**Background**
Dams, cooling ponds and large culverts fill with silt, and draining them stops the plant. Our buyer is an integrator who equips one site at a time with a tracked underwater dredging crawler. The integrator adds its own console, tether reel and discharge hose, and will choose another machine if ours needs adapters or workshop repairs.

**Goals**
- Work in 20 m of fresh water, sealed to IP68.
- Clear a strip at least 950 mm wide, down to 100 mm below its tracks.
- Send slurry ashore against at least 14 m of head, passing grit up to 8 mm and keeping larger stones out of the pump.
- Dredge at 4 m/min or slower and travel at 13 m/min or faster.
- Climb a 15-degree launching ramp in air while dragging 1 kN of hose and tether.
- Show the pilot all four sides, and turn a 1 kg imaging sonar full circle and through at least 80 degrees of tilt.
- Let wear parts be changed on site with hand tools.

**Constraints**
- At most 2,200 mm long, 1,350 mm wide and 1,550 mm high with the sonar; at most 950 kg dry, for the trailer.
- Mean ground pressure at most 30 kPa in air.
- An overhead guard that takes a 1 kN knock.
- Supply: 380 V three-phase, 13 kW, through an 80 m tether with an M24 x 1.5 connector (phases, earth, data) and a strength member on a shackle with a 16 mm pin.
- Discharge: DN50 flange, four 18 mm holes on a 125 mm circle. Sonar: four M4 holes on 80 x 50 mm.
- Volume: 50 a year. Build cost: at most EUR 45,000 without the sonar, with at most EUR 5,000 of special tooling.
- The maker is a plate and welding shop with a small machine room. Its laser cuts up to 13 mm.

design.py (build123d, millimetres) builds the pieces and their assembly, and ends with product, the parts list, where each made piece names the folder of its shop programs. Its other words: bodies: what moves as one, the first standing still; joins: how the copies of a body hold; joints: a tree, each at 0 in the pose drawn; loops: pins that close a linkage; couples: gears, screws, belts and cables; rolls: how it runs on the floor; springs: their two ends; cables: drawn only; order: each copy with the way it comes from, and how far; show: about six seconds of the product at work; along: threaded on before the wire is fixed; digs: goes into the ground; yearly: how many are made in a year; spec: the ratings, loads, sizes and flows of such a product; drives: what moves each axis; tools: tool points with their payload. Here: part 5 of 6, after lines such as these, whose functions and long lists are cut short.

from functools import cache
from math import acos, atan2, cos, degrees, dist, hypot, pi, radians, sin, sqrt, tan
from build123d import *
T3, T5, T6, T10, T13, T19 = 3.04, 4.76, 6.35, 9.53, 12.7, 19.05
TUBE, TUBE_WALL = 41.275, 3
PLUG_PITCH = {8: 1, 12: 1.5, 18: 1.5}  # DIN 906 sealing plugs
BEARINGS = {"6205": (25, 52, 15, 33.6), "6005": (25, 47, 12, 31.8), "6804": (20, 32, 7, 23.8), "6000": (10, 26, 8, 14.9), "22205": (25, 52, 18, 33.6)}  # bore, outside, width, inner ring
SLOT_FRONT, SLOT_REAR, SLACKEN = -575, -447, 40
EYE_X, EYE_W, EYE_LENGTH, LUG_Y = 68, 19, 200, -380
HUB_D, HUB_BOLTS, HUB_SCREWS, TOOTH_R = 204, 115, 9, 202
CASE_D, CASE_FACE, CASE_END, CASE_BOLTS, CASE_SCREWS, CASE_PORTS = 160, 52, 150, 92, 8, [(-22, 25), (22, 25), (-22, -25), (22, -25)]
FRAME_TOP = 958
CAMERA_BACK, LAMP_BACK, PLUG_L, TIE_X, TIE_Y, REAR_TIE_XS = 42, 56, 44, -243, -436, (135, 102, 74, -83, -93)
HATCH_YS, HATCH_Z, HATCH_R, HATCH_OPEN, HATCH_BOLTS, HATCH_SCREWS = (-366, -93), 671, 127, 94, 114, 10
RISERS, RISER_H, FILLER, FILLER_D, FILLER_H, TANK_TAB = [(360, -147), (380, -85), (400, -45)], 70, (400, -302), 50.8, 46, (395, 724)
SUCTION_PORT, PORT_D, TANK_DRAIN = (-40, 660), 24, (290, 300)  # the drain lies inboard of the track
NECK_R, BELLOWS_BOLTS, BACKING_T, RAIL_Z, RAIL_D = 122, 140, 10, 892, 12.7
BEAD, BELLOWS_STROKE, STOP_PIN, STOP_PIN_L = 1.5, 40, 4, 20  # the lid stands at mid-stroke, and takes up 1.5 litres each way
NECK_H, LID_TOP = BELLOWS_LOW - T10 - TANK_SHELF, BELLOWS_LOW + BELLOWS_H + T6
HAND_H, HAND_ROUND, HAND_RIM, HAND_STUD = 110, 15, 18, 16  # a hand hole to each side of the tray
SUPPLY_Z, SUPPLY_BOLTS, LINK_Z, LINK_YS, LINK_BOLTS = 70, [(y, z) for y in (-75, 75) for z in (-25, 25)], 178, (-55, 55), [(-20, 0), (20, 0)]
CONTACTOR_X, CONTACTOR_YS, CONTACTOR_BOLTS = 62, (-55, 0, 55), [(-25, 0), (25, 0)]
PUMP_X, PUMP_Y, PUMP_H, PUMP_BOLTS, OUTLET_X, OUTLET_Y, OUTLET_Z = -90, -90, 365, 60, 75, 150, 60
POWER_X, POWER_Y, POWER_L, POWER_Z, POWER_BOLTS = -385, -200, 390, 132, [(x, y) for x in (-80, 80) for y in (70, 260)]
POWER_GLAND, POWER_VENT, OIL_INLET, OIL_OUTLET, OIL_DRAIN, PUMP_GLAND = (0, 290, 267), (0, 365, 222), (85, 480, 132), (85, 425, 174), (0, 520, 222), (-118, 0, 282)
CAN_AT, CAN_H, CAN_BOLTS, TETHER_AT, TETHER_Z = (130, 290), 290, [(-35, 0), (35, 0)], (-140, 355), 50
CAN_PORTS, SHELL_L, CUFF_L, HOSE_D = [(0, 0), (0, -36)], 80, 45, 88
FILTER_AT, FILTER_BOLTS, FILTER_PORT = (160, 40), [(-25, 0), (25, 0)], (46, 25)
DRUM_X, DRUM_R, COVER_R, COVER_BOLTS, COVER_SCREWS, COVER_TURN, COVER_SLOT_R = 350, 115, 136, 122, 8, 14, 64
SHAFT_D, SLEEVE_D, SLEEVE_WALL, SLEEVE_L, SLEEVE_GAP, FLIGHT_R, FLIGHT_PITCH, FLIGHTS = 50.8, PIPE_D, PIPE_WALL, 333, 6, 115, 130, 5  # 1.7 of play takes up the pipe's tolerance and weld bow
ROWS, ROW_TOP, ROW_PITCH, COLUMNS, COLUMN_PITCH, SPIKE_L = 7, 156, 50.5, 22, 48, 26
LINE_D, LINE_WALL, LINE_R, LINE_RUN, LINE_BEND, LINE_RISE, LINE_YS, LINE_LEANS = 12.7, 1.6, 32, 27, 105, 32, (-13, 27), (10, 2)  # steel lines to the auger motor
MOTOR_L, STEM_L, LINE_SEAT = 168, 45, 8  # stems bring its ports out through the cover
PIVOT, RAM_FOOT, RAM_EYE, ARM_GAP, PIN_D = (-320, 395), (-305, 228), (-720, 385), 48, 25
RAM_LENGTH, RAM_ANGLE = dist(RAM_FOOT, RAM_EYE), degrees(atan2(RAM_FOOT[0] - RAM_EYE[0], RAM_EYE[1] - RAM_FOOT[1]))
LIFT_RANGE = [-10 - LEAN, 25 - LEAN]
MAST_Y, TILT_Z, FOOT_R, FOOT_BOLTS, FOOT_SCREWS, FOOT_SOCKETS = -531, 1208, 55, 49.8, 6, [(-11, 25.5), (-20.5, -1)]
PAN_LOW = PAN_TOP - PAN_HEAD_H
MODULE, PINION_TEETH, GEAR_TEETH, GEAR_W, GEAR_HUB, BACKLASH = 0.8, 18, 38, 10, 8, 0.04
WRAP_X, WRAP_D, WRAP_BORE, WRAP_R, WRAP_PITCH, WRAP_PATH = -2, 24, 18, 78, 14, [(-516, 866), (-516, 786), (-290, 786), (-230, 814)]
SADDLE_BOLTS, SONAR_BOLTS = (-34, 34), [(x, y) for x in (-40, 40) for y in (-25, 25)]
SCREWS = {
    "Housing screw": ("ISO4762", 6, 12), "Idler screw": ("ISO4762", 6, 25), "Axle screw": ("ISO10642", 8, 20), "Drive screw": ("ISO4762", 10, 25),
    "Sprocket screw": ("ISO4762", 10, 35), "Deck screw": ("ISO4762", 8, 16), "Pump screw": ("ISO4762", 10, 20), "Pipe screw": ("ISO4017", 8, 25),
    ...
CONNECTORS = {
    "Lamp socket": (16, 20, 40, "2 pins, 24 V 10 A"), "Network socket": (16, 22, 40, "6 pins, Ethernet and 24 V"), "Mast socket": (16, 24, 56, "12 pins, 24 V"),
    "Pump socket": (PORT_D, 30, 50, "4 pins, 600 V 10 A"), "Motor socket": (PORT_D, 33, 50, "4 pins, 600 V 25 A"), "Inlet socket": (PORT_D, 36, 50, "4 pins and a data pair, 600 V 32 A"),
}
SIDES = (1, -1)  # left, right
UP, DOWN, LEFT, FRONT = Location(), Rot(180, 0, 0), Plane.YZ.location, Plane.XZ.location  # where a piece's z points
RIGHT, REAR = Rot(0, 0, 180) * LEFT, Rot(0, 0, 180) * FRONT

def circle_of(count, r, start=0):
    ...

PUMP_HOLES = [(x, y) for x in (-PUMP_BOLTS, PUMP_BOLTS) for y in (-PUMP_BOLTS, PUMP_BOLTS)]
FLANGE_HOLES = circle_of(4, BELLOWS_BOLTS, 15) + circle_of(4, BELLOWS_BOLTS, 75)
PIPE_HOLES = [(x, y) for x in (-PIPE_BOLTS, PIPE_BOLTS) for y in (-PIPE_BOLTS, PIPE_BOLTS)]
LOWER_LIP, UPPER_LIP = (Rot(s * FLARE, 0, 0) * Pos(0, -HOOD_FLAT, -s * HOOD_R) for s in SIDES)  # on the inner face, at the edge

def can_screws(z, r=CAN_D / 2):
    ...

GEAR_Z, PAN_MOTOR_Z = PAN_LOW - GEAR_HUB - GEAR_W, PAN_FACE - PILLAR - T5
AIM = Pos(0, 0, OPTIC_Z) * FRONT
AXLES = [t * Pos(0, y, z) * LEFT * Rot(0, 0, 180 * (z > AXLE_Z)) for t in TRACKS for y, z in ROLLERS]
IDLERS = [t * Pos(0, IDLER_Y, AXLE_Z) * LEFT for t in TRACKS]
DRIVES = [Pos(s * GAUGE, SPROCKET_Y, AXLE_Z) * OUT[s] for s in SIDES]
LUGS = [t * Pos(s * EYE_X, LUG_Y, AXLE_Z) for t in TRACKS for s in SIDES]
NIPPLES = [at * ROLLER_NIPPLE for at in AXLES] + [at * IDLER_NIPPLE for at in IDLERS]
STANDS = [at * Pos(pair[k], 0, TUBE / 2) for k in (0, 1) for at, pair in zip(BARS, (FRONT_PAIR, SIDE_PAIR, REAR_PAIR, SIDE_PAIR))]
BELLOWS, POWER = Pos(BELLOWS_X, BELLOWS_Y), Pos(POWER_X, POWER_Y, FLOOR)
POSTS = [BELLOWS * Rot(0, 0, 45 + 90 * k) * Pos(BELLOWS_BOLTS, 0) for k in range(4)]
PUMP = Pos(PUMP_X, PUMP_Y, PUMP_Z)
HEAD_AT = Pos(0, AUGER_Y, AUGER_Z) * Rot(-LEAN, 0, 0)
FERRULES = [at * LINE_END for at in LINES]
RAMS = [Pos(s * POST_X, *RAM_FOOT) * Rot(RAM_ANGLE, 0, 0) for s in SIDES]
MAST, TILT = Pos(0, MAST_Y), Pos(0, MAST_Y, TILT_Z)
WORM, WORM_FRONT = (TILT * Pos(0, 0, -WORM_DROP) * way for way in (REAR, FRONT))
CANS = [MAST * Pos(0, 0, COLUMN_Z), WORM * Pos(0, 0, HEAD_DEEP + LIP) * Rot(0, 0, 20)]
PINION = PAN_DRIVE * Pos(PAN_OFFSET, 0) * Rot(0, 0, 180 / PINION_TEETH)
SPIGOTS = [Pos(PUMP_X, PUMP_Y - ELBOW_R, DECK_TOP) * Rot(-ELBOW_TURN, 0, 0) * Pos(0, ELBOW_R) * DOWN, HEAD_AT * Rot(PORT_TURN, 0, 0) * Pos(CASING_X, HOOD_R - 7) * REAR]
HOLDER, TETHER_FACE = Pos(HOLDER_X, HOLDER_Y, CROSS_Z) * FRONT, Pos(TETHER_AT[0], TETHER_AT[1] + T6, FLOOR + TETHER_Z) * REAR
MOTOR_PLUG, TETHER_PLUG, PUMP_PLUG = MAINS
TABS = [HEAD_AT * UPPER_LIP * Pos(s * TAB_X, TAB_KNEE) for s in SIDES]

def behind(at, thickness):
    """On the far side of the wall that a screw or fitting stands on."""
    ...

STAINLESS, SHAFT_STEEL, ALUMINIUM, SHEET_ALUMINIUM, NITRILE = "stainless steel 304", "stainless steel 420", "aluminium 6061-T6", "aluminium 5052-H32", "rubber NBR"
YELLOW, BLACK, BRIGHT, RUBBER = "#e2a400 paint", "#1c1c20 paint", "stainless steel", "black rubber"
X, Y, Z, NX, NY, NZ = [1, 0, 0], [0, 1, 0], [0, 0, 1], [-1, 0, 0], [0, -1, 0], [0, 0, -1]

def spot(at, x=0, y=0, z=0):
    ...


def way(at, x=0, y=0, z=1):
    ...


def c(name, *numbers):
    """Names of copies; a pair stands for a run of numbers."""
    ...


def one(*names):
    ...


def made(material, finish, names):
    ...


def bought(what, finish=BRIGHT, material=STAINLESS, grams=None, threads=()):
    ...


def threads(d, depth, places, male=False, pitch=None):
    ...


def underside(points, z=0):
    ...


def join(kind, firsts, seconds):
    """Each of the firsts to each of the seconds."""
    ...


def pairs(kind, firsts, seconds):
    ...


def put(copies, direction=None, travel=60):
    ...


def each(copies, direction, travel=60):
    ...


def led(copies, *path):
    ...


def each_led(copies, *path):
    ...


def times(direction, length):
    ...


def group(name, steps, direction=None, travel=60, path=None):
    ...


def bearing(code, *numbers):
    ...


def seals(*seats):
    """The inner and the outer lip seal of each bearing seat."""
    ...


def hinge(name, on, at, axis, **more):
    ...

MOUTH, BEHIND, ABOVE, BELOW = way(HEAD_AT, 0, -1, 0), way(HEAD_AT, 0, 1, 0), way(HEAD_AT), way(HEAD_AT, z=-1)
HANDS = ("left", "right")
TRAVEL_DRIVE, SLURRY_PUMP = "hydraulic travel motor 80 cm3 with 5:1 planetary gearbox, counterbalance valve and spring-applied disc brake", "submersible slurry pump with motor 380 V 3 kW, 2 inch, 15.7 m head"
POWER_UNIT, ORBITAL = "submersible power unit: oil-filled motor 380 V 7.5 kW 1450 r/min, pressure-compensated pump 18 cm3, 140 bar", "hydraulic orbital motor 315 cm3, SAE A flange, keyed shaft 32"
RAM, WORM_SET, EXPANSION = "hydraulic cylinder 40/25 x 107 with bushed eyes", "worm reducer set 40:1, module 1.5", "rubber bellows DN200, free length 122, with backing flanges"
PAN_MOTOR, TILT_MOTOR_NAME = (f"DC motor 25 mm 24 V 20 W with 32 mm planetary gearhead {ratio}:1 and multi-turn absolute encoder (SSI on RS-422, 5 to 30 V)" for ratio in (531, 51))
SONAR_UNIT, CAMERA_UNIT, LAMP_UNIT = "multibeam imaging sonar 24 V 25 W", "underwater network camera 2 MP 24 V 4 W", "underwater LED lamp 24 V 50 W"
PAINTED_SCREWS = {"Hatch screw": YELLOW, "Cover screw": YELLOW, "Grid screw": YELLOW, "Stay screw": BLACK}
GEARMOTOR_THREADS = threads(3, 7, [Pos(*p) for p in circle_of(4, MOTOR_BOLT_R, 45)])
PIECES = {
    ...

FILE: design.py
    **made(STAINLESS, YELLOW, "Grid strip, Grid edge, Grid tab, Grid row, Grid column, Spike, Hose guard, Guard roof, Guard floor"),
    **made(STAINLESS, BLACK, "Drive plate, Sprocket, Tail housing, Tail cover"),
    **made(STAINLESS, BRIGHT, "Roller housing, Roller spacer, Roller axle, Roller wheel, Wheel cap, Idler spacer, Slot collar, Idler axle, Pin cap, Shaft cap, Rail post"),
    **made(SHAFT_STEEL, BRIGHT, "Auger shaft"),  # from bar that comes quenched and tempered, 600 MPa: the key presses with 330 when the auger stalls
    **made(SHAFT_STEEL, BRIGHT, "Seal sleeve, Tail sleeve"),  # 50 HRC
    **made(STAINLESS, BRIGHT, "Motor line, Lift pin, Pan shaft, Tilt shaft, Stand, Cutting edge"),
    **made(ALUMINIUM, "aluminium", "Manifold, Mast foot, Drive can, Can cap, Pan head, Pillar, Tilt block, Side cover, Tilt hub, Worm cap, Can adapter, Pinion bracket, Pan motor plate, Tilt motor plate"),
    **made(ALUMINIUM, "#18181c anodised", "Cheek, Sonar saddle"),
    **made(SHEET_ALUMINIUM, "aluminium", "Tray"),
    **made("case-hardening steel 16MnCr5", "blackened steel", "Pan gear, Pan pinion"),
    **made("phosphor bronze", "bronze", "Pivot bush"),
    **made(NITRILE, RUBBER, "Pump gasket, Outlet gasket, Box gasket, Manifold gasket, Hand hole gasket"),
    **made("FR4", "green plastic", "Controller board"),
    **{name: bought(f"{standard} M{d}x{length}", PAINTED_SCREWS.get(name, BRIGHT)) for name, (standard, d, length) in SCREWS.items()},
    **{f"{ring} ring {code}": bought("spherical roller bearing 22205, 25 x 52 x 18, C0 44 kN" if code == "22205" else f"BEARING {code}", material="bearing steel 100Cr6" if code == "22205" else "stainless steel 420") for code in BEARINGS for ring in ("Inner", "Outer")},
    **{name: bought(f"ORING {size}", RUBBER, NITRILE) for name, size in (("Axle seal", "25x2"), ("Tail cover seal", "48x2"), ("Hatch seal", "200x3.5"), ("Can seal", "76x2"), ("Pan shaft seal", "16x2"), ("Side seal", "64x2"), ("Worm cap seal", "26x2"), ("Adapter seal", "74x2"))},
    **{name: bought(f"rotary shaft lip seal {size} for 5 bar", RUBBER, NITRILE) for name, size in (("Wheel seal", "32x52x5"), ("Pan seal", "28x47x7"), ("Tilt seal", "20x30x7"))},
    **{name: bought(f"grease nipple DIN {number} A M6 x 1", threads=threads(6, 4.5, [UP], True)) for name, number in (("Grease nipple", 71412), ("Tail nipple", 3405))},
    "Tension nut": bought("ISO4032 M16"), "Lock nut": bought("ISO4035 M16"), "Bellows nut": bought("ISO4032 M8"), "Cross nut": bought("ISO7040 M10"),
    "Stay nut": bought("ISO7040 M10"), "Tail nut": bought("ISO7040 M6"), "Earth nut": bought("ISO7040 M6"), "Socket nut": bought("ISO4035 M16x1.5"), "Port nut": bought("ISO4035 M24x1.5"),
    "Nipple nut": bought("bulkhead lock nut M18 x 1.5", threads=threads(18, 9, [DOWN])), "Weld nut": bought("weld nut DIN 929 M8", YELLOW, threads=threads(8, 6.5, [DOWN])),
    "Earth stud": bought("weld stud M6 x 12", threads=threads(6, 12, [DOWN], True)), "Earth tag": bought("ring terminal M6, 4 mm2", "tin", "copper"),
    "Hand hole stud": bought("weld stud M6 x 16", threads=threads(6, HAND_STUD, [DOWN], True)), "Hand hole nut": bought("ISO4032 M6"), "Deck stud": bought("plain weld stud 6 x 12", YELLOW),
    **{name: bought(f"sealing plug DIN 906 M{d} x {PLUG_PITCH[d]}", threads=threads(d, length, [UP], True, PLUG_PITCH[d])) for name, d, length in (("Gallery plug", 12, 10), ("Cross plug", 8, 8), ("Drain plug", 8, 8), ("Bleed plug", 8, 8), ("Tank plug", 18, 10))},
    "Hose end": bought("end of the wire-reinforced suction hose, 3 inch", RUBBER, "rubber NR"), "Hose clamp": bought("T-bolt hose clamp 86-91"),
    "Tank washer": bought("ISO7089 M8"), "Grid washer": bought("ISO7089 M8"), "Stop pin": bought("ISO2338 4x20"), "Standoff": bought("STANDOFF M3x12"), "Wheel pin": bought("ISO2338 5x36"),
    "Eye bolt": bought("eye bolt M16 x 200, eye 25", threads=threads(16, EYE_LENGTH - 40, [Pos(EYE_LENGTH, 0) * LEFT], True, 2)),
    "Track": bought("rubber track belt 180 x 72 x 44 with steel cords, horns 34 inside and 98 outside", "#242426 rubber", "rubber NR", 38000),
    "Drive case": bought(TRAVEL_DRIVE, BLACK, "ductile iron", 19000, threads(10, 16, underside(circle_of(CASE_SCREWS, CASE_BOLTS), -CASE_FACE))),
    "Drive hub": bought(TRAVEL_DRIVE, BLACK, "ductile iron", 14000, threads(10, 16.4, [Pos(*p, -T19 / 2) for p in circle_of(HUB_SCREWS, HUB_BOLTS)])),
    "Suction elbow": bought("butt-weld elbow DN65, long radius, cut to 80 degrees", YELLOW),
    "Slurry pump": bought(SLURRY_PUMP, BLACK, "cast iron", 52000, threads(10, 17, [*underside(PUMP_HOLES), Pos(0, 0, PUMP_H)]) + threads(8, 16, [Pos(OUTLET_X, OUTLET_Y, OUTLET_Z) * REAR * Pos(*p) for p in PIPE_HOLES])),
    "Impeller": bought(SLURRY_PUMP, "cast iron", "cast iron"),
    "Power unit": bought(POWER_UNIT, BLACK, "cast iron", 76000, threads(10, 20, underside(POWER_BOLTS))),
    "Compensator": bought("spring compensator 2 litres, 0.3 bar", BLACK, ALUMINIUM, 4000, threads(8, 15, underside(CAN_BOLTS))),
    "Tether socket": bought("subsea bulkhead connector M24 for three phases, earth and data, 600 V 32 A", threads=threads(PORT_D, 0.8 * PORT_D, [UP], True)),
    "Tether shell": bought("potted back shell M24 with strain relief for a 16 mm cable, 10 bar", grams=260, threads=threads(PORT_D, 14, [DOWN])),
    "Pressure filter": bought("oil pressure filter 10 micron, 60 l/min, 250 bar", BLACK, ALUMINIUM, 1900, threads(8, 15, underside(FILTER_BOLTS))),
    "Return nipple": bought("hose nipple M18 x 1.5 with face seal", threads=threads(18, 14, [UP], True)),
    "Feed nipple": bought("hose nipple M16 x 1.5 with face seal", threads=threads(16, 13, [UP], True)),
    "Bleed valve": bought("bleed and relief valve M16, 0.7 bar", threads=threads(16, 12.8, [UP], True)),
    "Suction nipple": bought("hose nipple M24 x 1.5 with face seal", threads=threads(PORT_D, 18, [UP], True)),
    "Filler cap": bought("sealed oil filler M24 with relief valve, 0.35 bar", YELLOW, ALUMINIUM, 130, threads(PORT_D, 17, [UP], True)),
    "Strainer": bought("oil suction filter 60 l/min, M24", grams=450, threads=threads(PORT_D, 14, [DOWN])),
    "Bellows": bought(EXPANSION, RUBBER, NITRILE),
    "Lower backing": bought(EXPANSION, "grey paint"),
    "Upper backing": bought(EXPANSION, "grey paint"),
    **{name: bought(f"subsea bulkhead connector M{d} with plug, shell {flats}, {insert}", RUBBER, grams=120 if d == 16 else 280, threads=threads(d, 0.8 * d, [UP], True))
       for name, (d, flats, _, insert) in CONNECTORS.items()},
    "Sonar socket": bought("subsea bulkhead connector M10, 6 pins, with plug", RUBBER, grams=30, threads=threads(10, 8, [UP], True)),
    "Depth sensor": bought("depth sensor 0 to 5 bar, 4-20 mA, M16", threads=threads(16, 12.8, [UP], True)),
    "Pressure sensor": bought("oil pressure sensor 250 bar, 4-20 mA, M8 x 1", threads=threads(8, 6.4, [UP], True, PLUG_PITCH[8])),
    "Splitter": bought("moulded subsea cable splitter M16", "#2a2a22 rubber", "rubber CR", 250, threads(16, 13, [UP], True)),
    **{name: bought(f"proportional solenoid valve 4/3, {flow} l/min, ISO 4401 size 03, 24 V 30 W", "dark grey paint", "cast iron", 1900) for name, flow in (("Auger valve", 16), ("Valve", 6))},
    "Sandwich valve": bought("sandwich pressure compensator 8 bar with load shuttle, ISO 4401 size 03", "dark grey paint", "cast iron", 1000),
    "Jam valve": bought("sandwich cross-port relief valve 110 bar, 40 l/min, ISO 4401 size 03", "dark grey paint", "cast iron", 1100),
    "Relief valve": bought("cartridge relief valve 160 bar, 40 l/min, M20 x 1.5", "zinc steel", "steel C45", 170, threads(20, 11, [UP], True)),
    "Short banjo": bought("banjo elbow M18 x 1.5 with seals, short", threads=threads(18, 12, [DOWN], True)),
    "Long banjo": bought("banjo elbow M18 x 1.5 with seals, long", threads=threads(18, 12, [DOWN], True)),
    "Supply": bought("potted power supply 380 V to 24 V 600 W, input and outputs fused", "aluminium", ALUMINIUM, 1300, threads(4, 9, underside(SUPPLY_BOLTS))),
    "Modem": bought("tether modem with serial port 24 V 5 W", "dark grey plastic", "ABS V0", 180, threads(4, 9, underside(LINK_BOLTS))),
    "Network switch": bought("Ethernet switch, 8 ports with 24 V feed, 24 V 4 W", "dark grey plastic", "ABS V0", 200, threads(4, 9, underside(LINK_BOLTS))),
    "Contactor": bought("solid-state motor contactor 400 V 25 A with fuses and overload trip, input 24 V", "light grey plastic", "PA6-GF30 V0", 480, threads(4, 9, underside(CONTACTOR_BOLTS))),
    "Lamp relay": bought("solid-state relay 24 V 20 A", "black plastic", "PA6-GF30 V0", 110, threads(4, 9, underside(CONTACTOR_BOLTS))),
    "Auger motor": bought(ORBITAL, "#8a6a10 paint", "cast iron", 8200, threads(18, 15, [Pos(y, COVER_SLOT_R, MOTOR_L) for y in LINE_YS])),
    "Motor shaft": bought(ORBITAL, "steel", "alloy steel 42CrMo4", 900),
    "Port stem": bought("long stud coupling M18 x 1.5 with face seal, for 12.7 tube", YELLOW, threads=threads(18, 12, [UP], True) + threads(20, 14, [Pos(0, 0, STEM_L)], True)),
    "Union nut": bought("union nut M20 x 1.5 with cutting ring for 12.7 tube", YELLOW, threads=threads(20, 11, [Pos(0, 0, 2)])),
    "Ferrule": bought("hose end DN10 with cutting ring for 12.7 tube", YELLOW),
    "Ram barrel": bought(RAM, YELLOW, grams=2400), "Ram rod": bought(RAM, "chrome", grams=1700),
    "Holding valve": bought("dual load-holding valve 250 bar", grams=1300),
    "Pan gearmotor": bought(PAN_MOTOR, "steel", grams=380, threads=GEARMOTOR_THREADS), "Pan motor shaft": bought(PAN_MOTOR, "steel", grams=8),
    "Tilt gearmotor": bought(TILT_MOTOR_NAME, "steel", grams=350, threads=GEARMOTOR_THREADS), "Tilt motor shaft": bought(TILT_MOTOR_NAME, "steel", grams=8),
    "Worm": bought(WORM_SET, "steel", "case-hardening steel 16MnCr5"), "Worm wheel": bought(WORM_SET, "bronze", "phosphor bronze"),
    "Sonar": bought(SONAR_UNIT, "aluminium", ALUMINIUM, 750, threads(4, 8, underside(SONAR_BOLTS))),
    "Sonar face": bought(SONAR_UNIT, "#15161c plastic", "TPU", 220), "Sonar array": bought(SONAR_UNIT, "#1f78c8 plastic", "TPU", 10),
    "Cable tie": bought("cable tie 4.8 x 200", "black plastic", "PA6") | {"flexible": True},
    "Spiral wrap": bought("spiral cable wrap 24 mm", "black plastic", "HDPE", 45),
    "Pinion bush": bought("plain bearing bush 10 x 12 x 5, PTFE on bronze", "bronze", "phosphor bronze"),
    "Grommet": bought("cable grommet for a 10 mm hole", RUBBER, NITRILE),
    "Cable boot": bought("moulded cable strain relief boot", "black plastic", "PA6", 20),
    "Camera": bought(CAMERA_UNIT, "#18181c anodised", ALUMINIUM, 620), "Camera window": bought(CAMERA_UNIT, "#3a3c46 glass", "glass", 12),
    "Lamp": bought(LAMP_UNIT, "#18181c anodised", ALUMINIUM, 680), "Lamp reflector": bought(LAMP_UNIT, "chrome", ALUMINIUM, 25),
}

BODIES = {"chassis": one("Deck plate")}
JOINS, JOINTS, COUPLES, LOOPS, DRIVEN, ORDER = [], [], [], [], [], []

# Track frames and chassis. All seams are TIG welds, and weldments are painted after welding.
# Every screw without a lock nut is set in thread-locking compound; the joins don't list it
for i in range(2):
    sides, webs, end = c("Beam side", 2 * i + 1, 2 * i + 2), c("Beam web", 2 * i + 1, 2 * i + 2), c("Beam end", i + 1)
    gussets, lugs, low, high = c("Gusset", 2 * i + 1, 2 * i + 2), c("Tension lug", 2 * i + 1, 2 * i + 2), c("Roller bracket", (6 * i + 1, 6 * i + 6)), c("Carrier bracket", 2 * i + 1, 2 * i + 2)
    JOINS += join("weld", sides, webs + end + c("Bulkhead", i + 1)) + join("weld", end, gussets + c("Drive plate", i + 1)) + pairs("weld", sides * 2, gussets + lugs)
    JOINS += join("weld", webs[:1], low) + join("weld", webs[1:], high) + join("weld", webs, c("Bulkhead", i + 1))
    steps = put(webs[:1]) + put(low, NZ) + put(sides[:1], X) + put(sides[1:], NX) + put(c("Bulkhead", i + 1), Z, 120) + put(webs[1:], Z) + put(end, Y)
    steps += put(gussets + high, Z, 100) + put(lugs[:1], X) + put(lugs[1:], NX) + put(c("Drive plate", i + 1), Y)
    ORDER += steps + put(c("Cross member", 1, 2), NX) if i == 0 else group("right track frame", steps, NX, 120)
JOINS += join("weld", c("Cross member", 1, 2), c("Beam side", 2, 3)) + join("weld", c("Cross member", 1), c("Upright", 1, 2) + c("Ram lug", (1, 4)) + one("Valve pad")) + join("weld", c("Cross member", 2), c("Upright", 3, 4))
JOINS += pairs("weld", c("Upright", (1, 4), 1, 2), c("Upright cap", (1, 4)) + c("Pivot lug", 1, 2)) + pairs("weld", c("Deck cross", 1, 1, 2, 2), c("Upright cap", (1, 4)))
JOINS += join("weld", c("Deck side", 1, 2), c("Deck end", 1, 2) + c("Deck cross", 1, 2)) + join("weld", c("Deck brace", 1, 2), one("Deck end", "Deck cross"))
JOINS += join("weld", one("Deck plate"), c("Deck end", 1, 2) + c("Deck cross", 1, 2) + c("Deck side", 2) + c("Post", (1, 4)) + one("Tether plate", "Suction elbow"))
JOINS += pairs("weld", c("Deck end", 2) + one("Deck plate"), one("Tether eye") + c("Earth stud", 4))
JOINS += pairs("weld", c("Deck end", 1, 2, 2) + one("Deck side", "Deck side", "Suction elbow"), one("Tank sill") + c("Tank pad", 1, 2) + one("Middle pad", "Deck stud", "Hose spigot"))
ORDER += put(c("Upright", (1, 4)), Z) + put(c("Upright cap", (1, 4)), Z) + put(c("Pivot lug", 1, 2) + c("Ram lug", (1, 4)) + one("Valve pad"), NY)
ORDER += put(c("Deck cross", 1, 2), Z) + put(c("Deck side", 1, 2), Z) + put(c("Deck end", 1, 2), Z) + put(c("Deck brace", 1, 2), Z) + put(c("Tank pad", 1, 2) + one("Tank sill", "Middle pad"), Z) + put(one("Deck stud"), NZ, 20)
ORDER += group("deck", put(one("Deck plate")) + put(one("Suction elbow"), NZ), path=[[0, 30, 0], [0, 0, 200]]) + put(one("Hose spigot"), way(SPIGOTS[0])) + put(c("Post", (1, 4)) + one("Tether plate"), Z) + put(one("Tether eye"), Y)
ORDER += each(one("Hose end", "Hose clamp"), way(SPIGOTS[0])) + each([copy for piece in ("Earth stud", "Earth tag", "Earth nut") for copy in c(piece, 4)], Z, 20)
JOINS += pairs("press", c("Hose end", 1, 2), c("Hose spigot", 1, 2)) + pairs("clamp", c("Hose clamp", 1, 2), c("Hose end", 1, 2))

# Guard frame
JOINS += pairs("weld", c("Post", (1, 4)), c("Spine", 1, 2, 1, 2)) + join("weld", c("Spine", 1, 2), one("Front bar", "Rear bar", "Tie", "Cross plate"))
JOINS += join("weld", one("Front bar"), c("Front corner", 1, 2) + one("Mast plate")) + join("weld", one("Rear bar"), c("Rear corner", 1, 2))
JOINS += pairs("weld", c("Side bar", 1, 2) * 4, c("Front corner", 1, 2) + c("Rear corner", 1, 2) + c("Rib", (1, 4))) + pairs("weld", c("Spine", 1, 2) * 4, c("Rib", (1, 4)) + c("Bridge leg", (1, 4)))
JOINS += pairs("weld", c("Bridge top", 1, 1, 2, 2), c("Bridge leg", (1, 4)))
ORDER += put(c("Spine", 1, 2), Z) + put(one("Front bar", "Rear bar", "Tie", "Cross plate") + c("Rib", (1, 4)), Z, 80) + put(c("Side bar", 1, 2), Z) + put(c("Front corner", 1, 2) + c("Rear corner", 1, 2), Z)
ORDER += put(c("Bridge leg", (1, 4)) + one("Mast plate"), Z) + put(c("Bridge top", 1, 2), Z)
ORDER += put(c("Stand", (1, 8)), Z) + [step for k, at in enumerate(STANDS, 1) for step in led(c("Stand screw", k), [0, 0, -60], times(way(at, 0, -1, 0), 150))]

# Pumps
BODIES["impeller"] = one("Impeller")
JOINTS += [hinge("impeller", "chassis", spot(PUMP, z=140), Z)]
DRIVEN += [{"joint": "impeller", "by": one("Slurry pump", "Impeller"), "rated": 10, "peak": 22, "speed": 17400}]
JOINS += join("weld", one("Discharge pipe"), one("Outlet flange", "Discharge flange", "Pipe saddle"))
ORDER += put(one("Pump gasket"), Z, 20) + led(one("Slurry pump", "Impeller"), [0, 0, 5], [30, 23, 0], [0, 0, 600]) + put(one("Power unit"), NX, 300)
ORDER += each(c("Pump screw", (1, 4)), NZ, 30) + each_led(c("Pump screw", (5, 8)), [0, 0, -70], [-300, 0, 0]) + put(one("Outlet gasket"), Y, 20)
ORDER += group("discharge", put(one("Discharge pipe")) + put(one("Outlet flange"), NY) + put(one("Discharge flange"), Y) + put(one("Pipe saddle"), NZ), Y, 340)
ORDER += led(c("Pipe screw", 1, 2), [0, 100, 0], [20, 0, 0], [0, 0, 560]) + led(c("Pipe screw", 3, 4), [0, 100, 0], [-20, 0, 0], [0, 0, 560])
ORDER += put(one("Compensator"), Y, 200) + put(one("Pressure filter"), Z) + put(c("Deck screw", (5, 10)), NZ, 25)
ORDER += put(one("Pump stay"), Y, 40) + put(c("Pump screw", 9), Z, 25) + put(c("Stay screw", 1, 2), NY, 30) + each_led(c("Stay nut", 1, 2), [0, 80, 0], [0, 0, 200])
ORDER += put(one("Tether socket"), Y, 30) + put(one("Tether shell"), NY, 20)

# Valve box: full of insulating oil, which the compensator keeps 0.3 bar over the water, and which carries off the heat.
# It comes off forward as one unit (four screws, its hoses and plugs), and is drained and opened on the bench.
# The leads between bell and base are plugged in once the bell is down, and unplugged before it is lifted: those to the modem and the switch through the hand hole
# in the outer end, 75 from their sockets, and those to the board and the contactors through the one in the back wall.
JOINS += join("weld", one("Box base"), c("Box leg", (1, 4))) + join("weld", one("Box flange", "Box top"), one("Box front", "Box back", "Box end", "Box outer end")) + join("weld", one("Box front", "Box back"), one("Box end", "Box outer end"))
JOINS += join("weld", one("Box outer end"), c("Hand hole stud", (11, 20)))
JOINS += join("press", one("Tray"), c("Standoff", (1, 6))) + join("weld", one("Box base"), c("Earth stud", 1, 3)) + join("weld", one("Box back"), c("Earth stud", 2) + c("Hand hole stud", (1, 10)))
steps = put(one("Box base")) + put(c("Box leg", (1, 4)), NZ) + put(one("Drain plug"), NZ) + put(one("Manifold gasket"), Z)
for k, direction in ((1, Z), (3, NZ)):
    steps += each(c("Earth stud", k) + c("Earth tag", k) + c("Earth nut", k), direction)
steps += group("valve block", put(one("Manifold")) + put(c("Gallery plug", 1, 3), Y, 20) + put(c("Gallery plug", 2, 4), NY, 20) + put(c("Cross plug", (1, 4)), X, 20) + put(c("Cross plug", (5, 8)) + one("Pressure sensor"), NX, 20)
               + put(one("Relief valve"), X, 70) + put(c("Sandwich valve", (1, 4)), Z) + put(one("Jam valve"), Z) + put(one("Auger valve") + c("Valve", (1, 3)), Z)
               + put(c("Valve screw", (1, 12)), Z, 110) + put(c("Stack screw", (1, 4)), Z, 150), Z)
steps += put(c("Manifold screw", (1, 6)), NZ, 30) + put(c("Short banjo", (1, 5)), NZ, 30) + put(c("Long banjo", (1, 5)), NZ, 30)
steps += group("electronics", put(one("Tray")) + put(c("Standoff", (1, 6)), NX, 20) + put(one("Supply", "Modem", "Network switch"), NX) + put(c("Unit screw", (1, 8)), X, 20) + put(c("Contactor", 1, 2) + one("Lamp relay"), X, 100)
               + put(c("Unit screw", (9, 14)), NZ, 20) + put(one("Controller board"), X, 100) + put(c("Board screw", (1, 6)), X, 20), Z)
steps += put(c("Tray screw", (1, 4)), Z, 20) + put(one("Box gasket"), Z, 260)
bell = put(one("Box flange")) + put(one("Box front", "Box back"), Z) + put(c("Box end", 1), X) + put(one("Box outer end"), NX) + put(one("Box top"), Z)
bell += put(c("Network socket", (1, 3)) + c("Lamp socket", 1, 2) + one("Mast socket", "Motor socket", "Inlet socket", "Pump socket", "Depth sensor", "Feed nipple"), Y, 25)
bell += put(c("Hand hole stud", (1, 10)), Y, 20) + put(c("Hand hole stud", (11, 20)), NX, 20) + put(one("Splitter", "Bleed valve"), Z, 25) + put(c("Socket nut", 9, 10), NZ, 300)
for copies in (c("Socket nut", (1, 8)), c("Port nut", (1, 3)), c("Earth stud", 2), c("Earth tag", 2), c("Earth nut", 2)):
    bell += each_led(copies, [0, -40, 0], [0, 0, -300])
steps += group("bell", bell, Z, 260)
for run, outward in (((1, 8), NY), ((9, 16), Y), ((17, 19), NX), ((20, 22), X)):
    steps += led(c("Box screw", run), [0, 0, 25], times(outward, 100))
for k, outward in enumerate((Y, NX), 1):
    steps += each(c("Hand hole gasket", k) + c("Hand hole cover", k), outward, 25) + put(c("Hand hole nut", (10 * k - 9, 10 * k)), outward, 20)
ORDER += group("valve box", steps, NY, 380) + led(c("Deck screw", 1, 2), [0, 0, -70], [-200, 0, 0]) + put(c("Deck screw", 3, 4), NZ, 25)

# Oil tank, 58 litres. The water presses on the bellows' lid, which follows the oil: up 1.3 litres for 30 K, down 0.75 as it cools and fills the cylinders.
# The bellows is stretched 40 as drawn, and so keeps the oil a little over the water's pressure. The tank is filled until the bleed plug runs, and capped with the lid at mid-stroke.
BODIES["bellows"] = one("Bellows lid", "Upper backing", "Bleed plug") + c("Bellows bolt", (9, 16)) + c("Bellows nut", (9, 16))
JOINTS += [{"name": "bellows", "type": "slide", "on": "chassis", "moves": "bellows", "at": spot(BELLOWS, z=LID_TOP), "axis": Z, "range": [-BELLOWS_STROKE, BELLOWS_STROKE], "holds_by": "load"}]
walls, skins = one("Tank outer wall", "Tank inner wall"), one("Tank front", "Tank back", "Tank tail", "Tank top", "Tank shelf")
JOINS += join("weld", walls, skins) + join("weld", one("Tank base"), walls + one("Tank front", "Tank tail")) + join("weld", one("Tank top"), one("Tank front", "Tank back")) + join("weld", one("Tank shelf"), one("Tank back", "Tank tail", "Neck"))
JOINS += join("weld", walls[:1], c("Hatch ring", 1, 2)) + pairs("weld", one("Tank front", "Tank top", "Neck"), one("Tank tab", "Filler neck", "Neck flange"))
JOINS += join("weld", one("Rail"), c("Rail post", (1, 4))) + pairs("press", c("Rail post", (1, 4)) * 2, c("Stop pin", (1, 8)))
steps = put(one("Tank base")) + put(walls, Z) + put(one("Tank front"), NY) + put(one("Tank back", "Tank tail"), Z, 240) + put(one("Tank top", "Tank shelf"), Z) + put(c("Hatch ring", 1, 2), X) + put(one("Tank tab"), NY)
steps += put(one("Neck"), Z, 240) + put(one("Neck flange"), Z, 240) + put(one("Filler neck"), Z) + put(c("Return nipple", (1, 3)) + one("Filler cap"), Z, 25) + put(one("Tank plug"), NZ, 20)
steps += put(one("Suction nipple"), NX, 25) + put(one("Strainer"), X, 340)
for nut, (x, y) in zip(c("Nipple nut", (1, 3)), RISERS):
    steps += led([nut], [0, 0, -90], [0, min(HATCH_YS, key=lambda hatch: abs(hatch - y)) - y, 0], [250, 0, 0])
for k in (1, 2):
    steps += group(f"hatch {k}", put(c("Hatch", k)) + put(c("Hatch seal", k), NX, 10), X)
steps += put(c("Hatch screw", (1, 20)), X, 30) + put(one("Bellows", "Lower backing", "Upper backing"), Z, 200) + put(c("Bellows bolt", (1, 8)), Z, 35)
for nut, p in zip(c("Bellows nut", (1, 8)), FLANGE_HOLES):
    steps += led([nut], [0, 0, -15], times((*p, 0), 25 / BELLOWS_BOLTS), [0, 0, 300])
steps += put(one("Bellows lid"), Z) + put(one("Bleed plug"), Z, 20) + put(c("Bellows bolt", (9, 16)), NZ, 35) + put(c("Bellows nut", (9, 16)), Z, 20)
steps += group("rail", put(one("Rail")) + put(c("Rail post", (1, 4)), NZ), Z, 220)
for k, at in enumerate(POSTS, 1):
    steps += led(c("Bellows bolt", 16 + k), [0, 0, -31], times(way(at, 1, 0, 0), 60)) + put(c("Stop pin", k, k + 4), way(at, 0, 1, 0), 25)
ORDER += group("tank", steps, X, 380) + put(c("Tank washer", (1, 4)), Z, 25) + put(c("Tank screw", (1, 4)), Z, 25)

# Rollers, idlers, drives and belts. Each hub is greased after a dive until clean grease shows at both flingers.
# A tensioner's range runs back from the taut belt; its slot leaves 58 more ahead for a belt that has stretched
# A travel drive's brake holds 900 N m; a shuttle valve in its case lifts it with the pressure of either hose
odd, even = range(1, 17, 2), range(2, 17, 2)
ORDER += put(c("Roller housing", (1, 8)), X, 110) + put(c("Housing screw", (1, 24)), X, 35) + put(c("Roller spacer", (1, 8)), X, 80)
ORDER += [step for k, at in enumerate(NIPPLES[:8], 1) for step in put(c("Grease nipple", k), way(at), 20)]
for numbers, direction in ((odd, X), (even, NX)):
    ORDER += put(bearing(6205, *numbers), direction, 35) + put(seals(*numbers)[::2], direction, 20) + put(seals(*numbers)[1::2], direction, 20)
ORDER += put(c("Roller axle", (1, 8)), X, 140)
for numbers, direction in ((odd, X), (even, NX)):
    ORDER += [step for piece in ("Axle seal", "Seal sleeve", "Roller wheel") for step in put(c(piece, *numbers), direction, 55)]
    ORDER += put(c("Wheel cap", *numbers), direction, 15) + put(c("Axle screw", *numbers), direction, 25)
for k, at in enumerate(AXLES, 1):
    name, ends = f"roller {k}", (2 * k - 1, 2 * k)
    BODIES[name] = c("Roller axle", k) + c("Roller spacer", k) + [copy for piece in ("Roller wheel", "Wheel cap", "Axle screw", "Axle seal", "Seal sleeve", "Inner ring 6205") for copy in c(piece, *ends)]
    JOINTS += [hinge(name, "chassis", spot(at), X)]
    JOINS += join("press", c("Roller housing", k), c("Outer ring 6205", *ends) + seals(*ends)) + join("press", c("Roller axle", k), c("Inner ring 6205", *ends))
for i, hand in enumerate(HANDS):
    k, ends, seats = i + 1, (2 * i + 1, 2 * i + 2), (17 + 2 * i, 18 + 2 * i)
    outward, inward = (X, NX) if hand == "left" else (NX, X)
    BODIES[f"{hand} tensioner"] = c("Idler axle", k) + c("Idler spacer", k) + c("Inner ring 6205", *seats) + c("Axle screw", *seats) + c("Axle seal", *seats) + c("Seal sleeve", *seats) + [copy for piece in ("Slot collar", "Eye bolt", "Lock nut", "Pin cap") for copy in c(piece, *ends)]
    BODIES[f"{hand} idler"] = c("Idler", k) + c("Idler hub", k) + c("Grease nipple", 8 + k) + c("Idler screw", (6 * i + 1, 6 * k)) + c("Outer ring 6205", *seats) + seals(*seats)
    BODIES[f"{hand} sprocket"] = c("Drive hub", k) + c("Sprocket", k) + c("Sprocket screw", (9 * i + 1, 9 * k))
    backed_off = {f"tension nut {n}": 360 * SLACKEN / 2 for n in ends}
    JOINTS += [{"name": f"{hand} tensioner", "type": "slide", "on": "chassis", "moves": f"{hand} tensioner", "at": spot(IDLERS[i]), "axis": Y, "range": [0, SLACKEN], "after": backed_off,
                "holds_by": c("Tension nut", ends[0]) + c("Tension lug", ends[0])}]
    JOINTS += [hinge(f"{hand} idler", f"{hand} tensioner", spot(IDLERS[i]), X), hinge(f"{hand} sprocket", "chassis", spot(DRIVES[i]), X)]
    for n, (name, turn) in zip(ends, backed_off.items()):
        BODIES[name] = c("Tension nut", n)
        JOINTS += [hinge(name, f"{hand} tensioner", spot(LUGS[n - 1]), NY, type="screw", pitch=2, range=[0, turn])]
    COUPLES += [{"follows": f"{hand} idler", "drive": f"{hand} sprocket", "between": c("Idler", k) + c("Sprocket", k), "belt": f"Track-{k}"}]
    COUPLES += [{"follows": f"roller {n}", "drive": f"{hand} sprocket", "between": c("Roller wheel", 2 * n - 1) + c("Sprocket", k), "belt": f"Track-{k}"} for n in range(4 * i + 1, 4 * i + 5)]
    DRIVEN += [{"joint": f"{hand} sprocket", "by": c("Drive case", k) + c("Drive hub", k), "rated": 700, "peak": 800, "speed": 74, "brake": True}]
    JOINS += join("press", c("Idler hub", k), c("Outer ring 6205", *seats) + seals(*seats)) + join("press", c("Idler axle", k), c("Inner ring 6205", *seats))
    steps = put(c("Idler", k)) + put(c("Idler hub", k), X) + put(c("Idler screw", (6 * i + 1, 6 * k)), X, 35) + put(c("Grease nipple", 8 + k), way(NIPPLES[8 + i]), 20) + put(c("Idler spacer", k), X)
    for seat, direction in zip(seats, (X, NX)):
        steps += put(bearing(6205, seat), direction, 35) + each(seals(seat) + c("Axle seal", seat) + c("Seal sleeve", seat), direction, 20)
    for n, s in zip(ends, SIDES):
        ORDER += group(f"tension bolt {n}", put(c("Eye bolt", n)) + put(c("Tension nut", n), Y, 110), NY, 100) + led(c("Slot collar", n), [0, -50, 0], [70 * s, 0, 0])
        ORDER += led(c("Lock nut", n), [0, 85, 0], [70 * s, 0, 0], [0, 0, -250])
    ORDER += group(f"{hand} idler wheel", steps, NY, 320) + put(c("Idler axle", k), outward, 170)
    for seat, n, direction in zip(seats, ends, (X, NX)):
        ORDER += put(c("Pin cap", n), direction, 15) + put(c("Axle screw", seat), direction, 25)
    ORDER += put(c("Drive case", k) + c("Drive hub", k), outward, 260) + each_led(c("Drive screw", (8 * i + 1, 8 * k)), times(inward, 150), [0, 300, 0]) + put(c("Sprocket", k), outward, 110) + put(c("Sprocket screw", (9 * i + 1, 9 * k)), outward, 45)
    ORDER += [{"put": c("Track", k), "in_place": "wound"}]  # the closed belt is levered on from the side, with the idler drawn back

# Head, auger and grid. The tail housing's holes are drilled after welding, where a mandrel in the motor's seat points; its bearing takes the angle that is left.
# That bearing holds the auger both ways, with both rings clamped. The jam valve limits a stall to 470 N m, which gives 7.5 kN of thrust: 17 kN of the bearing's static 44.
# What the sieves hold back, the wipers carry to the openings in the floor. A stone that wedges between flight and hood is freed by reversing.
cheeks, rows, columns = c("Arm cheek", (1, 4)), c("Grid row", (1, ROWS)), c("Grid column", (1, COLUMNS))
spikes = [c("Spike", (k * COLUMNS // 2 + 1, (k + 1) * COLUMNS // 2)) for k in range(ROWS)]
BODIES["head"] = one("Hood", "Motor end", "Tail end", "Drum", "Drum end", "Cover ring", "Casing band", "Casing stay", "Lip bar", "Torque tube", "Tail housing", "Outer ring 22205", "Auger motor", "End cover", "Hose guard", "Guard roof", "Guard floor")
BODIES["head"] += cheeks + rows + columns + sum(spikes, []) + [copy for piece in ("Sieve frame", "Arm web", "Tube cap", "Motor screw", "Port stem", "Union nut", "Motor line", "Ferrule", "Grid strip", "Grid edge", "Grid tab") for copy in c(piece, 1, 2)]
BODIES["head"] += c("Hose spigot", 2) + c("Tail screw", (1, 4)) + c("Cover screw", (1, 8)) + c("Grid screw", (1, 4)) + c("Grid washer", (1, 6)) + seals(21)
BODIES["head"] += c("Sieve", (1, 4)) + c("Sieve screw", (1, 12)) + one("Tail cover", "Tail cover seal", "Tail nipple") + c("Tail cover screw", (1, 4)) + one("Cutting edge") + c("Edge screw", (1, 8))
BODIES["head"] += c("Lift pin", 1, 2, 5, 6) + c("Keeper screw", 1, 2, 5, 6) + c("Hose end", 2) + c("Hose clamp", 2) + c("Tail nut", (1, 4)) + c("Weld nut", (1, 4)) + c("Grid stop", (1, 3))
BODIES["auger"] = one("Auger shaft", "Motor shaft", "Inner ring 22205", "Tail sleeve", "Shaft cap", "Shaft screw") + c("Axle seal", 21) + c("Wiper", 1, 2)
BODIES["auger"] += c("Left flight", (1, FLIGHTS)) + c("Right flight", (1, FLIGHTS)) + c("Auger sleeve", 1, 2) + c("Cross bolt", (1, 4)) + c("Cross nut", (1, 4))
JOINTS += [hinge("lift", "chassis", [0, *PIVOT], NX, moves="head", range=LIFT_RANGE), hinge("auger", "head", spot(HEAD_AT), X)]  # turning forward, both halves feed toward the casing
DRIVEN += [{"joint": "auger", "by": one("Auger motor", "Motor shaft"), "rated": 400, "peak": 470, "speed": 240}]

JOINS += join("weld", one("Hood"), one("Motor end", "Tail end", "Casing stay", "Lip bar") + c("Sieve frame", 1, 2) + c("Hose spigot", 2) + cheeks) + join("weld", one("Torque tube"), cheeks + c("Tube cap", 1, 2))
JOINS += join("weld", one("Casing band", "Casing stay", "Lip bar"), c("Sieve frame", 1, 2)) + join("weld", one("Casing band"), one("Casing stay"))
JOINS += join("weld", one("Lip bar"), one("Motor end", "Tail end") + c("Grid stop", (1, 3))) + pairs("weld", one("Motor end", "Tail end") + c("Grid tab", 1, 2), c("Weld nut", (1, 4)))
JOINS += join("weld", one("Motor end"), one("Drum", "Cover ring")) + join("weld", one("Drum"), one("Drum end")) + pairs("weld", c("Arm web", 1, 1, 2, 2), cheeks)
JOINS += join("weld", c("Auger sleeve", 1), c("Left flight", (1, FLIGHTS))) + join("weld", c("Auger sleeve", 2), c("Right flight", (1, FLIGHTS)))
JOINS += pairs("weld", c("Wiper", 1, 2) * 2, c("Auger sleeve", 1, 2) + c("Left flight", 1) + c("Right flight", FLIGHTS))
JOINS += join("press", one("Tail housing"), one("Outer ring 22205") + seals(21)) + join("press", one("Auger shaft"), one("Inner ring 22205"))
JOINS += pairs("crimp", c("Motor line", 1, 2) * 2, c("Union nut", 1, 2) + c("Ferrule", 1, 2))  # cutting rings, which are set on the bench
JOINS += join("weld", c("Grid strip", 1, 2), c("Grid edge", 1, 2) + rows) + join("weld", c("Grid edge", 1, 2) + rows, columns) + [weld for row, own in zip(rows, spikes) for weld in join("weld", [row], own)]
JOINS += join("weld", one("Guard roof"), one("Grid strip", "Hose guard")) + join("weld", one("Hose guard"), one("Grid strip", "Guard floor")) + join("weld", c("Grid edge", 2), c("Grid tab", 1, 2))
steps = put(one("Hood")) + put(c("Hose spigot", 2), way(SPIGOTS[1])) + group("casing", put(one("Casing band")) + put(c("Sieve frame", 1), X) + put(c("Sieve frame", 2), NX) + put(one("Casing stay"), ABOVE), MOUTH, 330)
steps += put(one("Lip bar"), way(HEAD_AT * LOWER_LIP, 0, -1, 0), 130)
steps += group("drum", put(one("Motor end")) + put(one("Drum"), NX) + put(one("Drum end"), NX) + put(one("Cover ring"), X), X, 220) + put(one("Tail end"), NX) + put(cheeks, BEHIND, 100) + put(one("Torque tube"), X, 520) + put(c("Arm web", 1, 2), Z)
steps += put(c("Tube cap", 1), X, 30) + put(c("Tube cap", 2), NX, 30)
steps += put(c("Grid stop", (1, 3)) + c("Weld nut", 1, 2), MOUTH) + each(c("Hose end", 2) + c("Hose clamp", 2), way(SPIGOTS[1]))
steps += put(one("Cutting edge"), way(HEAD_AT * LOWER_LIP, z=-1)) + put(c("Edge screw", (1, 8)), way(HEAD_AT * LOWER_LIP, z=-1), 35)
for k, outward in enumerate((X, NX), 1):
    steps += put(c("Sieve", 2 * k - 1, 2 * k), MOUTH, 320) + each_led(c("Sieve screw", (6 * k - 5, 6 * k)), times(outward, 20), times(MOUTH, 320))
for k, (piece, first, second) in enumerate((("Left flight", ABOVE, BELOW), ("Right flight", BELOW, ABOVE)), 1):
    steps += group(f"auger half {k}", put(c("Auger sleeve", k)) + put(c(piece, 1, 3, 5), first) + put(c(piece, 2, 4), second) + put(c("Wiper", k), first), MOUTH, 340)
steps += put(one("Auger shaft"), NX, 920) + put(c("Cross bolt", (1, 4)), MOUTH, 100)
for numbers, side in (((1, 2), ABOVE), ((3, 4), BELOW)):
    steps += each_led(c("Cross nut", *numbers), times(BEHIND, 20), times(side, 60), times(MOUTH, 300))
steps += put(one("Tail sleeve"), NX, 45) + put(c("Axle seal", 21), NX, 30) + group("tail housing", put(one("Tail housing")) + each(seals(21), X, 20), NX, 45) + put(c("Tail screw", (1, 4)), NX, 35)
for numbers, side in (((1, 2), ABOVE), ((3, 4), BELOW)):
    steps += each_led(c("Tail nut", *numbers), [14, 0, 0], times(side, 25), times(MOUTH, 300))
steps += put(bearing(22205, 1), NX, 35) + put(one("Shaft cap"), NX, 20) + put(one("Shaft screw"), NX, 35)
steps += group("tail cover", put(one("Tail cover")) + put(one("Tail cover seal"), X, 15) + put(one("Tail nipple"), NX, 15), NX, 20) + put(c("Tail cover screw", (1, 4)), NX, 20)
steps += put(one("Auger motor", "Motor shaft"), X, 280) + put(c("Motor screw", 1, 2), X, 220) + put(c("Port stem", 1, 2), X) + put(one("End cover"), X) + put(c("Cover screw", (1, 8)), X, 25)
for k, at in enumerate(FERRULES, 1):
    steps += group(f"motor line {k}", put(c("Motor line", k)) + put(c("Union nut", k), NX, 25) + put(c("Ferrule", k), way(at), 30), X, 30)
grid = put(c("Grid strip", 1)) + put(c("Grid edge", 1, 2) + rows, NX) + put(c("Grid strip", 2), NX) + put(columns, BEHIND) + put(sum(spikes, []), MOUTH, 20)
grid += put(c("Grid tab", 1, 2), BEHIND) + put(c("Weld nut", 3, 4), BELOW, 20) + put(one("Guard roof"), X) + put(one("Hose guard"), X) + put(one("Guard floor"), BELOW)
steps += group("grid", grid, MOUTH, 260) + each(c("Grid washer", (1, 4)), BELOW, 90) + put(c("Grid screw", 1), X) + put(c("Grid screw", 2), NX)
steps += put(c("Grid washer", 5, 6), way(TABS[0]), 20) + put(c("Grid screw", 3, 4), way(TABS[0]), 30)
ORDER += put(c("Pivot bush", 1, 3), X, 30) + put(c("Pivot bush", 2, 4), NX, 30) + group("head", steps, NY, 500)

JOINS += pairs("press", c("Pivot lug", 1, 1, 2, 2), c("Pivot bush", (1, 4)))
for k, (hand, at) in enumerate(zip(HANDS, RAMS), 1):
    BODIES[f"{hand} barrel"], BODIES[f"{hand} rod"] = c("Ram barrel", k), c("Ram rod", k)
    JOINTS += [hinge(f"{hand} barrel", "chassis", spot(at), X, range=[-6, 30])]
    JOINTS += [{"name": f"{hand} rod", "type": "slide", "on": f"{hand} barrel", "moves": f"{hand} rod", "at": spot(at, z=210), "axis": way(at), "range": [-85, 21]}]
    LOOPS += [{"between": [f"{hand} rod", "head"], "at": spot(at, z=RAM_LENGTH), "axis": X}]
DRIVEN += [{"joint": "lift", "by": one("Ram barrel", "Ram rod"), "rated": 3500, "peak": 4200, "speed": 8, "brake": True}]
ORDER += put(c("Ram barrel", 1, 2) + c("Ram rod", 1, 2), NZ, 90) + put(c("Lift pin", 1, 3, 5), X, 75) + put(c("Lift pin", 2, 4, 6), NX, 75)
ORDER += put(c("Keeper screw", 1, 3, 5), X, 20) + put(c("Keeper screw", 2, 4, 6), NX, 20) + put(one("Holding valve"), NY) + put(c("Holder screw", 1, 2), NY)

# Sonar mast. The encoders keep their turns without power or battery; each axis is zeroed once, looking ahead and level, and the board holds it to its range.
BODIES["pan"] = one("Pan shaft", "Pan shaft seal", "Pan gear", "Tilt block", "Sonar socket", "Worm cap", "Worm cap seal", "Adapter seal", "Can adapter", "Can cap", "Tilt motor plate", "Tilt gearmotor")
BODIES["pan"] += [copy for piece in ("Gear screw", "Inner ring 6005", "Outer ring 6804", "Outer ring 6000", "Side cover", "Side seal", "Tilt seal") for copy in c(piece, 1, 2)]
BODIES["pan"] += c("Mast screw", (1, 12)) + c("Worm cap screw", (1, 4)) + c("Adapter screw", (1, 4)) + c("Gearmotor screw", (5, 8)) + c("Drive can", 2) + c("Can screw", (9, 16)) + c("Can seal", 3, 4) + c("Grommet", 2)
BODIES["tilt"] = one("Tilt shaft", "Worm wheel", "Wheel pin", "Sonar saddle", "Sonar", "Sonar face", "Sonar array", "Cable boot", "Boot screw")
BODIES["tilt"] += c("Inner ring 6804", 1, 2) + c("Tilt hub", 1, 2) + c("Cheek", 1, 2) + c("Cheek screw", (1, 14)) + c("Mast screw", (13, 24))
BODIES["pan pinion"], BODIES["worm"] = one("Pan pinion", "Pan motor shaft"), one("Worm", "Tilt motor shaft") + c("Inner ring 6000", 1, 2)
JOINTS += [hinge("pan", "chassis", spot(MAST, z=PAN_LOW), Z, range=[-180, 180]), hinge("pan pinion", "chassis", spot(PINION, z=GEAR_Z), Z), hinge("tilt", "pan", spot(TILT), X, range=[-15, 75]), hinge("worm", "pan", spot(WORM), Y)]
COUPLES += [{"follows": "pan pinion", "drive": "pan", "ratio": -GEAR_TEETH / PINION_TEETH, "between": one("Pan pinion", "Pan gear")}]
COUPLES += [{"follows": "worm", "drive": "tilt", "ratio": 40, "between": one("Worm", "Worm wheel"), "unit": True}]
DRIVEN += [{"joint": "pan", "by": one("Pan gearmotor", "Pan motor shaft"), "rated": 10, "peak": 14, "speed": 20}]
DRIVEN += [{"joint": "tilt", "by": one("Tilt gearmotor", "Tilt motor shaft"), "rated": 15, "peak": 24, "speed": 15, "brake": True}]
JOINS += join("press", one("Pan head"), c("Outer ring 6005", 1, 2) + one("Pan seal")) + join("press", one("Pan shaft"), c("Inner ring 6005", 1, 2)) + join("press", one("Tilt shaft"), c("Inner ring 6804", 1, 2) + one("Wheel pin"))
JOINS += pairs("press", one("Pinion bracket", "Pan motor plate"), c("Pinion bush", 1, 2))
JOINS += pairs("press", c("Side cover", 1, 2, 1, 2), c("Outer ring 6804", 1, 2) + c("Tilt seal", 1, 2)) + join("press", one("Worm"), c("Inner ring 6000", 1, 2)) + join("press", one("Can adapter"), c("Outer ring 6000", 2))


def ringed(piece, seal, direction, travel=25):
    return put(piece) + put(seal, direction, travel)


def can_steps(k, first):
    return [step for n, at in enumerate(can_screws(0)) for step in put(c("Can screw", first + n), way(CANS[k] * at), 15)]


steps = put(one("Tilt block")) + group("pan shaft", ringed(one("Pan shaft"), one("Pan shaft seal"), Z), NZ) + put(c("Mast screw", (1, 4)), NZ, 20)
steps += group("wheel shaft", put(one("Tilt shaft")) + put(one("Worm wheel"), X, 80) + put(one("Wheel pin"), Y, 45), X, 120)
for k, (outward, inward) in enumerate(((X, NX), (NX, X)), 1):
    steps += group(f"side cover {k}", ringed(c("Side cover", k), c("Side seal", k), inward) + put(bearing(6804, k), inward, 20) + put(c("Tilt seal", k), outward, 20), outward, 35)
    steps += put(c("Mast screw", (4 * k + 1, 4 * k + 4)), outward, 20) + put(c("Tilt hub", k), outward, 15) + put(c("Mast screw", 11 + 2 * k, 12 + 2 * k), outward, 20)
# The worm is pressed into its rear bearing on the bench, with a sleeve under the inner ring through the adapter's bore, and is turned in through the wheel.
# The front bearing is pressed on by its inner ring, with the anvil on the worm's rear end, and the cap slides over it: no press force passes the balls.
steps += put(one("Adapter seal"), Y, 30) + group("adapter", ringed(one("Can adapter"), c("Can seal", 3), Y) + put(bearing(6000, 2), NY, 15) + put(one("Worm"), NY, 45), Y, 100)
steps += put(bearing(6000, 1), NY, 25) + group("worm cap", ringed(one("Worm cap"), one("Worm cap seal"), Y), NY, 25) + put(c("Worm cap screw", (1, 4)), NY, 20)
steps += group("tilt motor", put(one("Tilt motor plate")) + put(c("Grommet", 2), Y, 10) + put(one("Tilt gearmotor", "Tilt motor shaft"), Y, 30) + put(c("Gearmotor screw", (5, 8)), NY, 30), Y, 30) + put(c("Adapter screw", (1, 4)), Y, 45)
steps += put(c("Drive can", 2), Y, 145) + group("can cap", ringed(one("Can cap"), c("Can seal", 4), NY), Y, 25) + can_steps(1, 9) + can_steps(1, 13)
steps += group("pan head", ringed(one("Pan head"), c("Can seal", 2), NZ, 35) + put(bearing(6005, 1), Z, 25) + put(bearing(6005, 2), NZ, 20) + put(one("Pan seal"), Z, 15), NZ, 70)
steps += group("pinion bracket", put(one("Pinion bracket")) + put(c("Pinion bush", 1), NZ, 10), NZ, 30) + put(c("Bracket screw", 1, 2), NZ, 20)
steps += put(one("Pan gear"), NZ, 25) + put(c("Gear screw", 1), Y, 15) + put(c("Gear screw", 2), NY, 15) + put(c("Pillar", (1, 3)), NZ, 25)
steps += group("pan motor", put(one("Pan motor plate")) + put(c("Grommet", 1), NZ, 10) + put(c("Pinion bush", 2), Z, 10) + put(one("Pan gearmotor", "Pan motor shaft"), NZ, 30) + put(c("Gearmotor screw", (1, 4)), Z, 30) + put(one("Pan pinion"), Z, 25), NZ, 30)
steps += put(c("Pillar screw", (1, 3)), NZ, 45) + put(c("Drive can", 1), NZ, 185) + group("mast foot", ringed(one("Mast foot"), c("Can seal", 1), Z), NZ, 55) + can_steps(0, 1) + can_steps(0, 5) + put(c("Mast socket", 2) + c("Network socket", 4), NZ, 25)
bracket_steps = put(one("Sonar saddle")) + put(one("Sonar", "Sonar face", "Sonar array"), Z) + put(c("Mast screw", (21, 24)), NZ, 20) + put(c("Cheek", 1), X) + put(c("Cheek", 2), NX) + put(c("Mast screw", 17, 18), X, 20) + put(c("Mast screw", 19, 20), NX, 20)
steps += put(one("Sonar socket"), NX, 15) + group("sonar", bracket_steps, Z, 110) + put(c("Cheek screw", (1, 7)), X, 20) + put(c("Cheek screw", (8, 14)), NX, 20) + put(one("Cable boot"), NX, 20) + put(one("Boot screw"), NX, 45)
ORDER += group("mast", steps, Z, 80) + each(c("Foot screw", (1, FOOT_SCREWS)), Z, 20)

# Cameras and lamps
JOINS += pairs("tie", c("Cable tie", 1, 2), one("Front bar") + c("Spine", 2)) + join("tie", c("Cable tie", (3, 7)), one("Tie"))
ORDER += put(c("Camera", (1, 4)) + c("Camera window", (1, 4)), Z) + put(c("Lamp", (1, 4)) + c("Lamp reflector", (1, 4)), Z)
ORDER += [step for k, at in enumerate(STANDS, 1) for step in put(c("Swivel screw", k), way(at, 1, 0, 0), 30)]
ORDER += [{"put": c("Cable tie", (1, 7)), "in_place": "tied"}, {"put": one("Spiral wrap"), "in_place": "wound"}]

# ---------------------------------------------------------------- cables and hoses
# 380 V three-phase, 23 A, comes down the tether from a 25 A breaker with earth-leakage trip on shore. The stop button there opens it, and the valves spring to neutral.
#   Contactor-1 feeds the power unit (15 A), Contactor-2 the slurry pump (6.5 A) and, from its live side, the supply; each has its own fuses.
#   The inlet's terminals are potted in the tether shell, and one jacketed cable takes phases, earth and data on to the valve box.
#   There the earth core goes to studs on the base and the bell, and on to both motors; a strap under the box bonds the chassis.
# 24 V, 25 A, from the supply: four lamps (8.4 A) through the lamp relay; modem; network switch, which powers cameras and sonar (2 A); controller board (8 A).
#   The board's MOSFETs pulse eight valve coils (up to 1.25 A each, four at a time), and switch both contactors and the lamp relay.
#   Its two H-bridges drive pan (limited to 0.64 A, 14 N m) and tilt (1.36 A, 24 N m) through the mast's 12-pin cable. The other eight cores serve the encoders:
#   a fused 24 V supply of their own, and three RS-422 pairs on transceivers that bear 60 V, each with a TVS array at the plug. A flooded mast or a cut lead stops pan and tilt, and nothing else.
#   The sonar has a 6-pin cable of its own to the network switch.
#   It reads depth and oil pressure (4-20 mA), and takes its commands from the modem over RS-485.
# Oil, 25 l/min at 140 bar: tank, pump, pressure filter, manifold, then auger motor (12.6 l/min at 40 r/min, 110 bar at most), travel motors (1 to 5 l/min each, for 3 to 15 m/min)
#   and lift cylinders (3.3 l/min, through the holding valve), and back to the tank. The auger motor has two hoses and no electric lead.
# Hoses are listed among the cables, and a cable of several cores is drawn as one
CABLES = []
LEAD_YELLOW, WIRE, EARTH_WIRE = "#d8c020 rubber", "dark grey plastic", "green plastic"


def cable(d, finish, *corners, bend=3.6):
    """Straight runs from corner to corner, bent to so many diameters: one number, or one for each corner.
    A name among the corners is the body that carries those after it."""
    body, bodies, points = "chassis", [], []
    for corner in corners:
        if isinstance(corner, str):
            body = corner
        else:
            bodies.append(body)
            points.append(Vector(*corner))
    ways = [(b - a).normalized() for a, b in zip(points, points[1:])]
    bends = bend if isinstance(bend, tuple) else [bend] * len(points)
    stations = [(bodies[0], points[0], ways[0])]
    for body, point, before, after, radius in zip(bodies[1:], points[1:], ways, ways[1:], bends):
        setback = radius * d * tan(radians(before.get_angle(after) / 2))
        stations += [(body, point - before * setback, before), (body, point + after * setback, after)]
    stations += [(bodies[-1], points[-1], ways[-1])]
    CABLES.append({"d": d, "finish": finish, "through": [[body, [round(v, 2) for v in point], [round(v, 4) for v in heading]] for body, point, heading in stations]})


def off(at, start, run):
    """A point on a fitting's axis, and a corner further out."""
    return spot(at, z=start), spot(at, z=start + run)


def onto(at, start, run):
    return off(at, start, run)[::-1]


def tail(at, back, run):
    return off(at * AIM * DOWN, back + PLUG_L, run)


def plugged(at, name, run):
    """A corner behind a connector, and the end of its plug."""
    return onto(at, CONNECTORS[name][2], run)


def wrapped(side):
    """Corners of one of the two leads in the spiral wrap, from above its mouth to beyond its end."""
    (y, z), *rest = WRAP_PATH
    last = Vector(rest[-1]) + (Vector(rest[-1]) - Vector(rest[-2])).normalized() * 62
    return [(WRAP_X + side * (WRAP_BORE - 8.1) / 2, *p) for p in ((y, z + 12), *rest[:-1], (last.X, last.Y))]


UNDER_FRAME, WRAP_BEND = FRAME_TOP - TUBE - 4.5, WRAP_R / 8

# Outside the box
cable(16, LEAD_YELLOW, *off(behind(TETHER_FACE, T6), SHELL_L, 105), (-140, 170, 860), (-324, 170, 860), *plugged(TETHER_PLUG, "Inlet socket", 90))
cable(14, RUBBER, *off(POWER * Pos(*POWER_GLAND), 0, 67), *plugged(MOTOR_PLUG, "Motor socket", 80))
cable(12, RUBBER, *off(PUMP * Pos(*PUMP_GLAND) * RIGHT, 0, 66), *plugged(PUMP_PLUG, "Pump socket", 40))
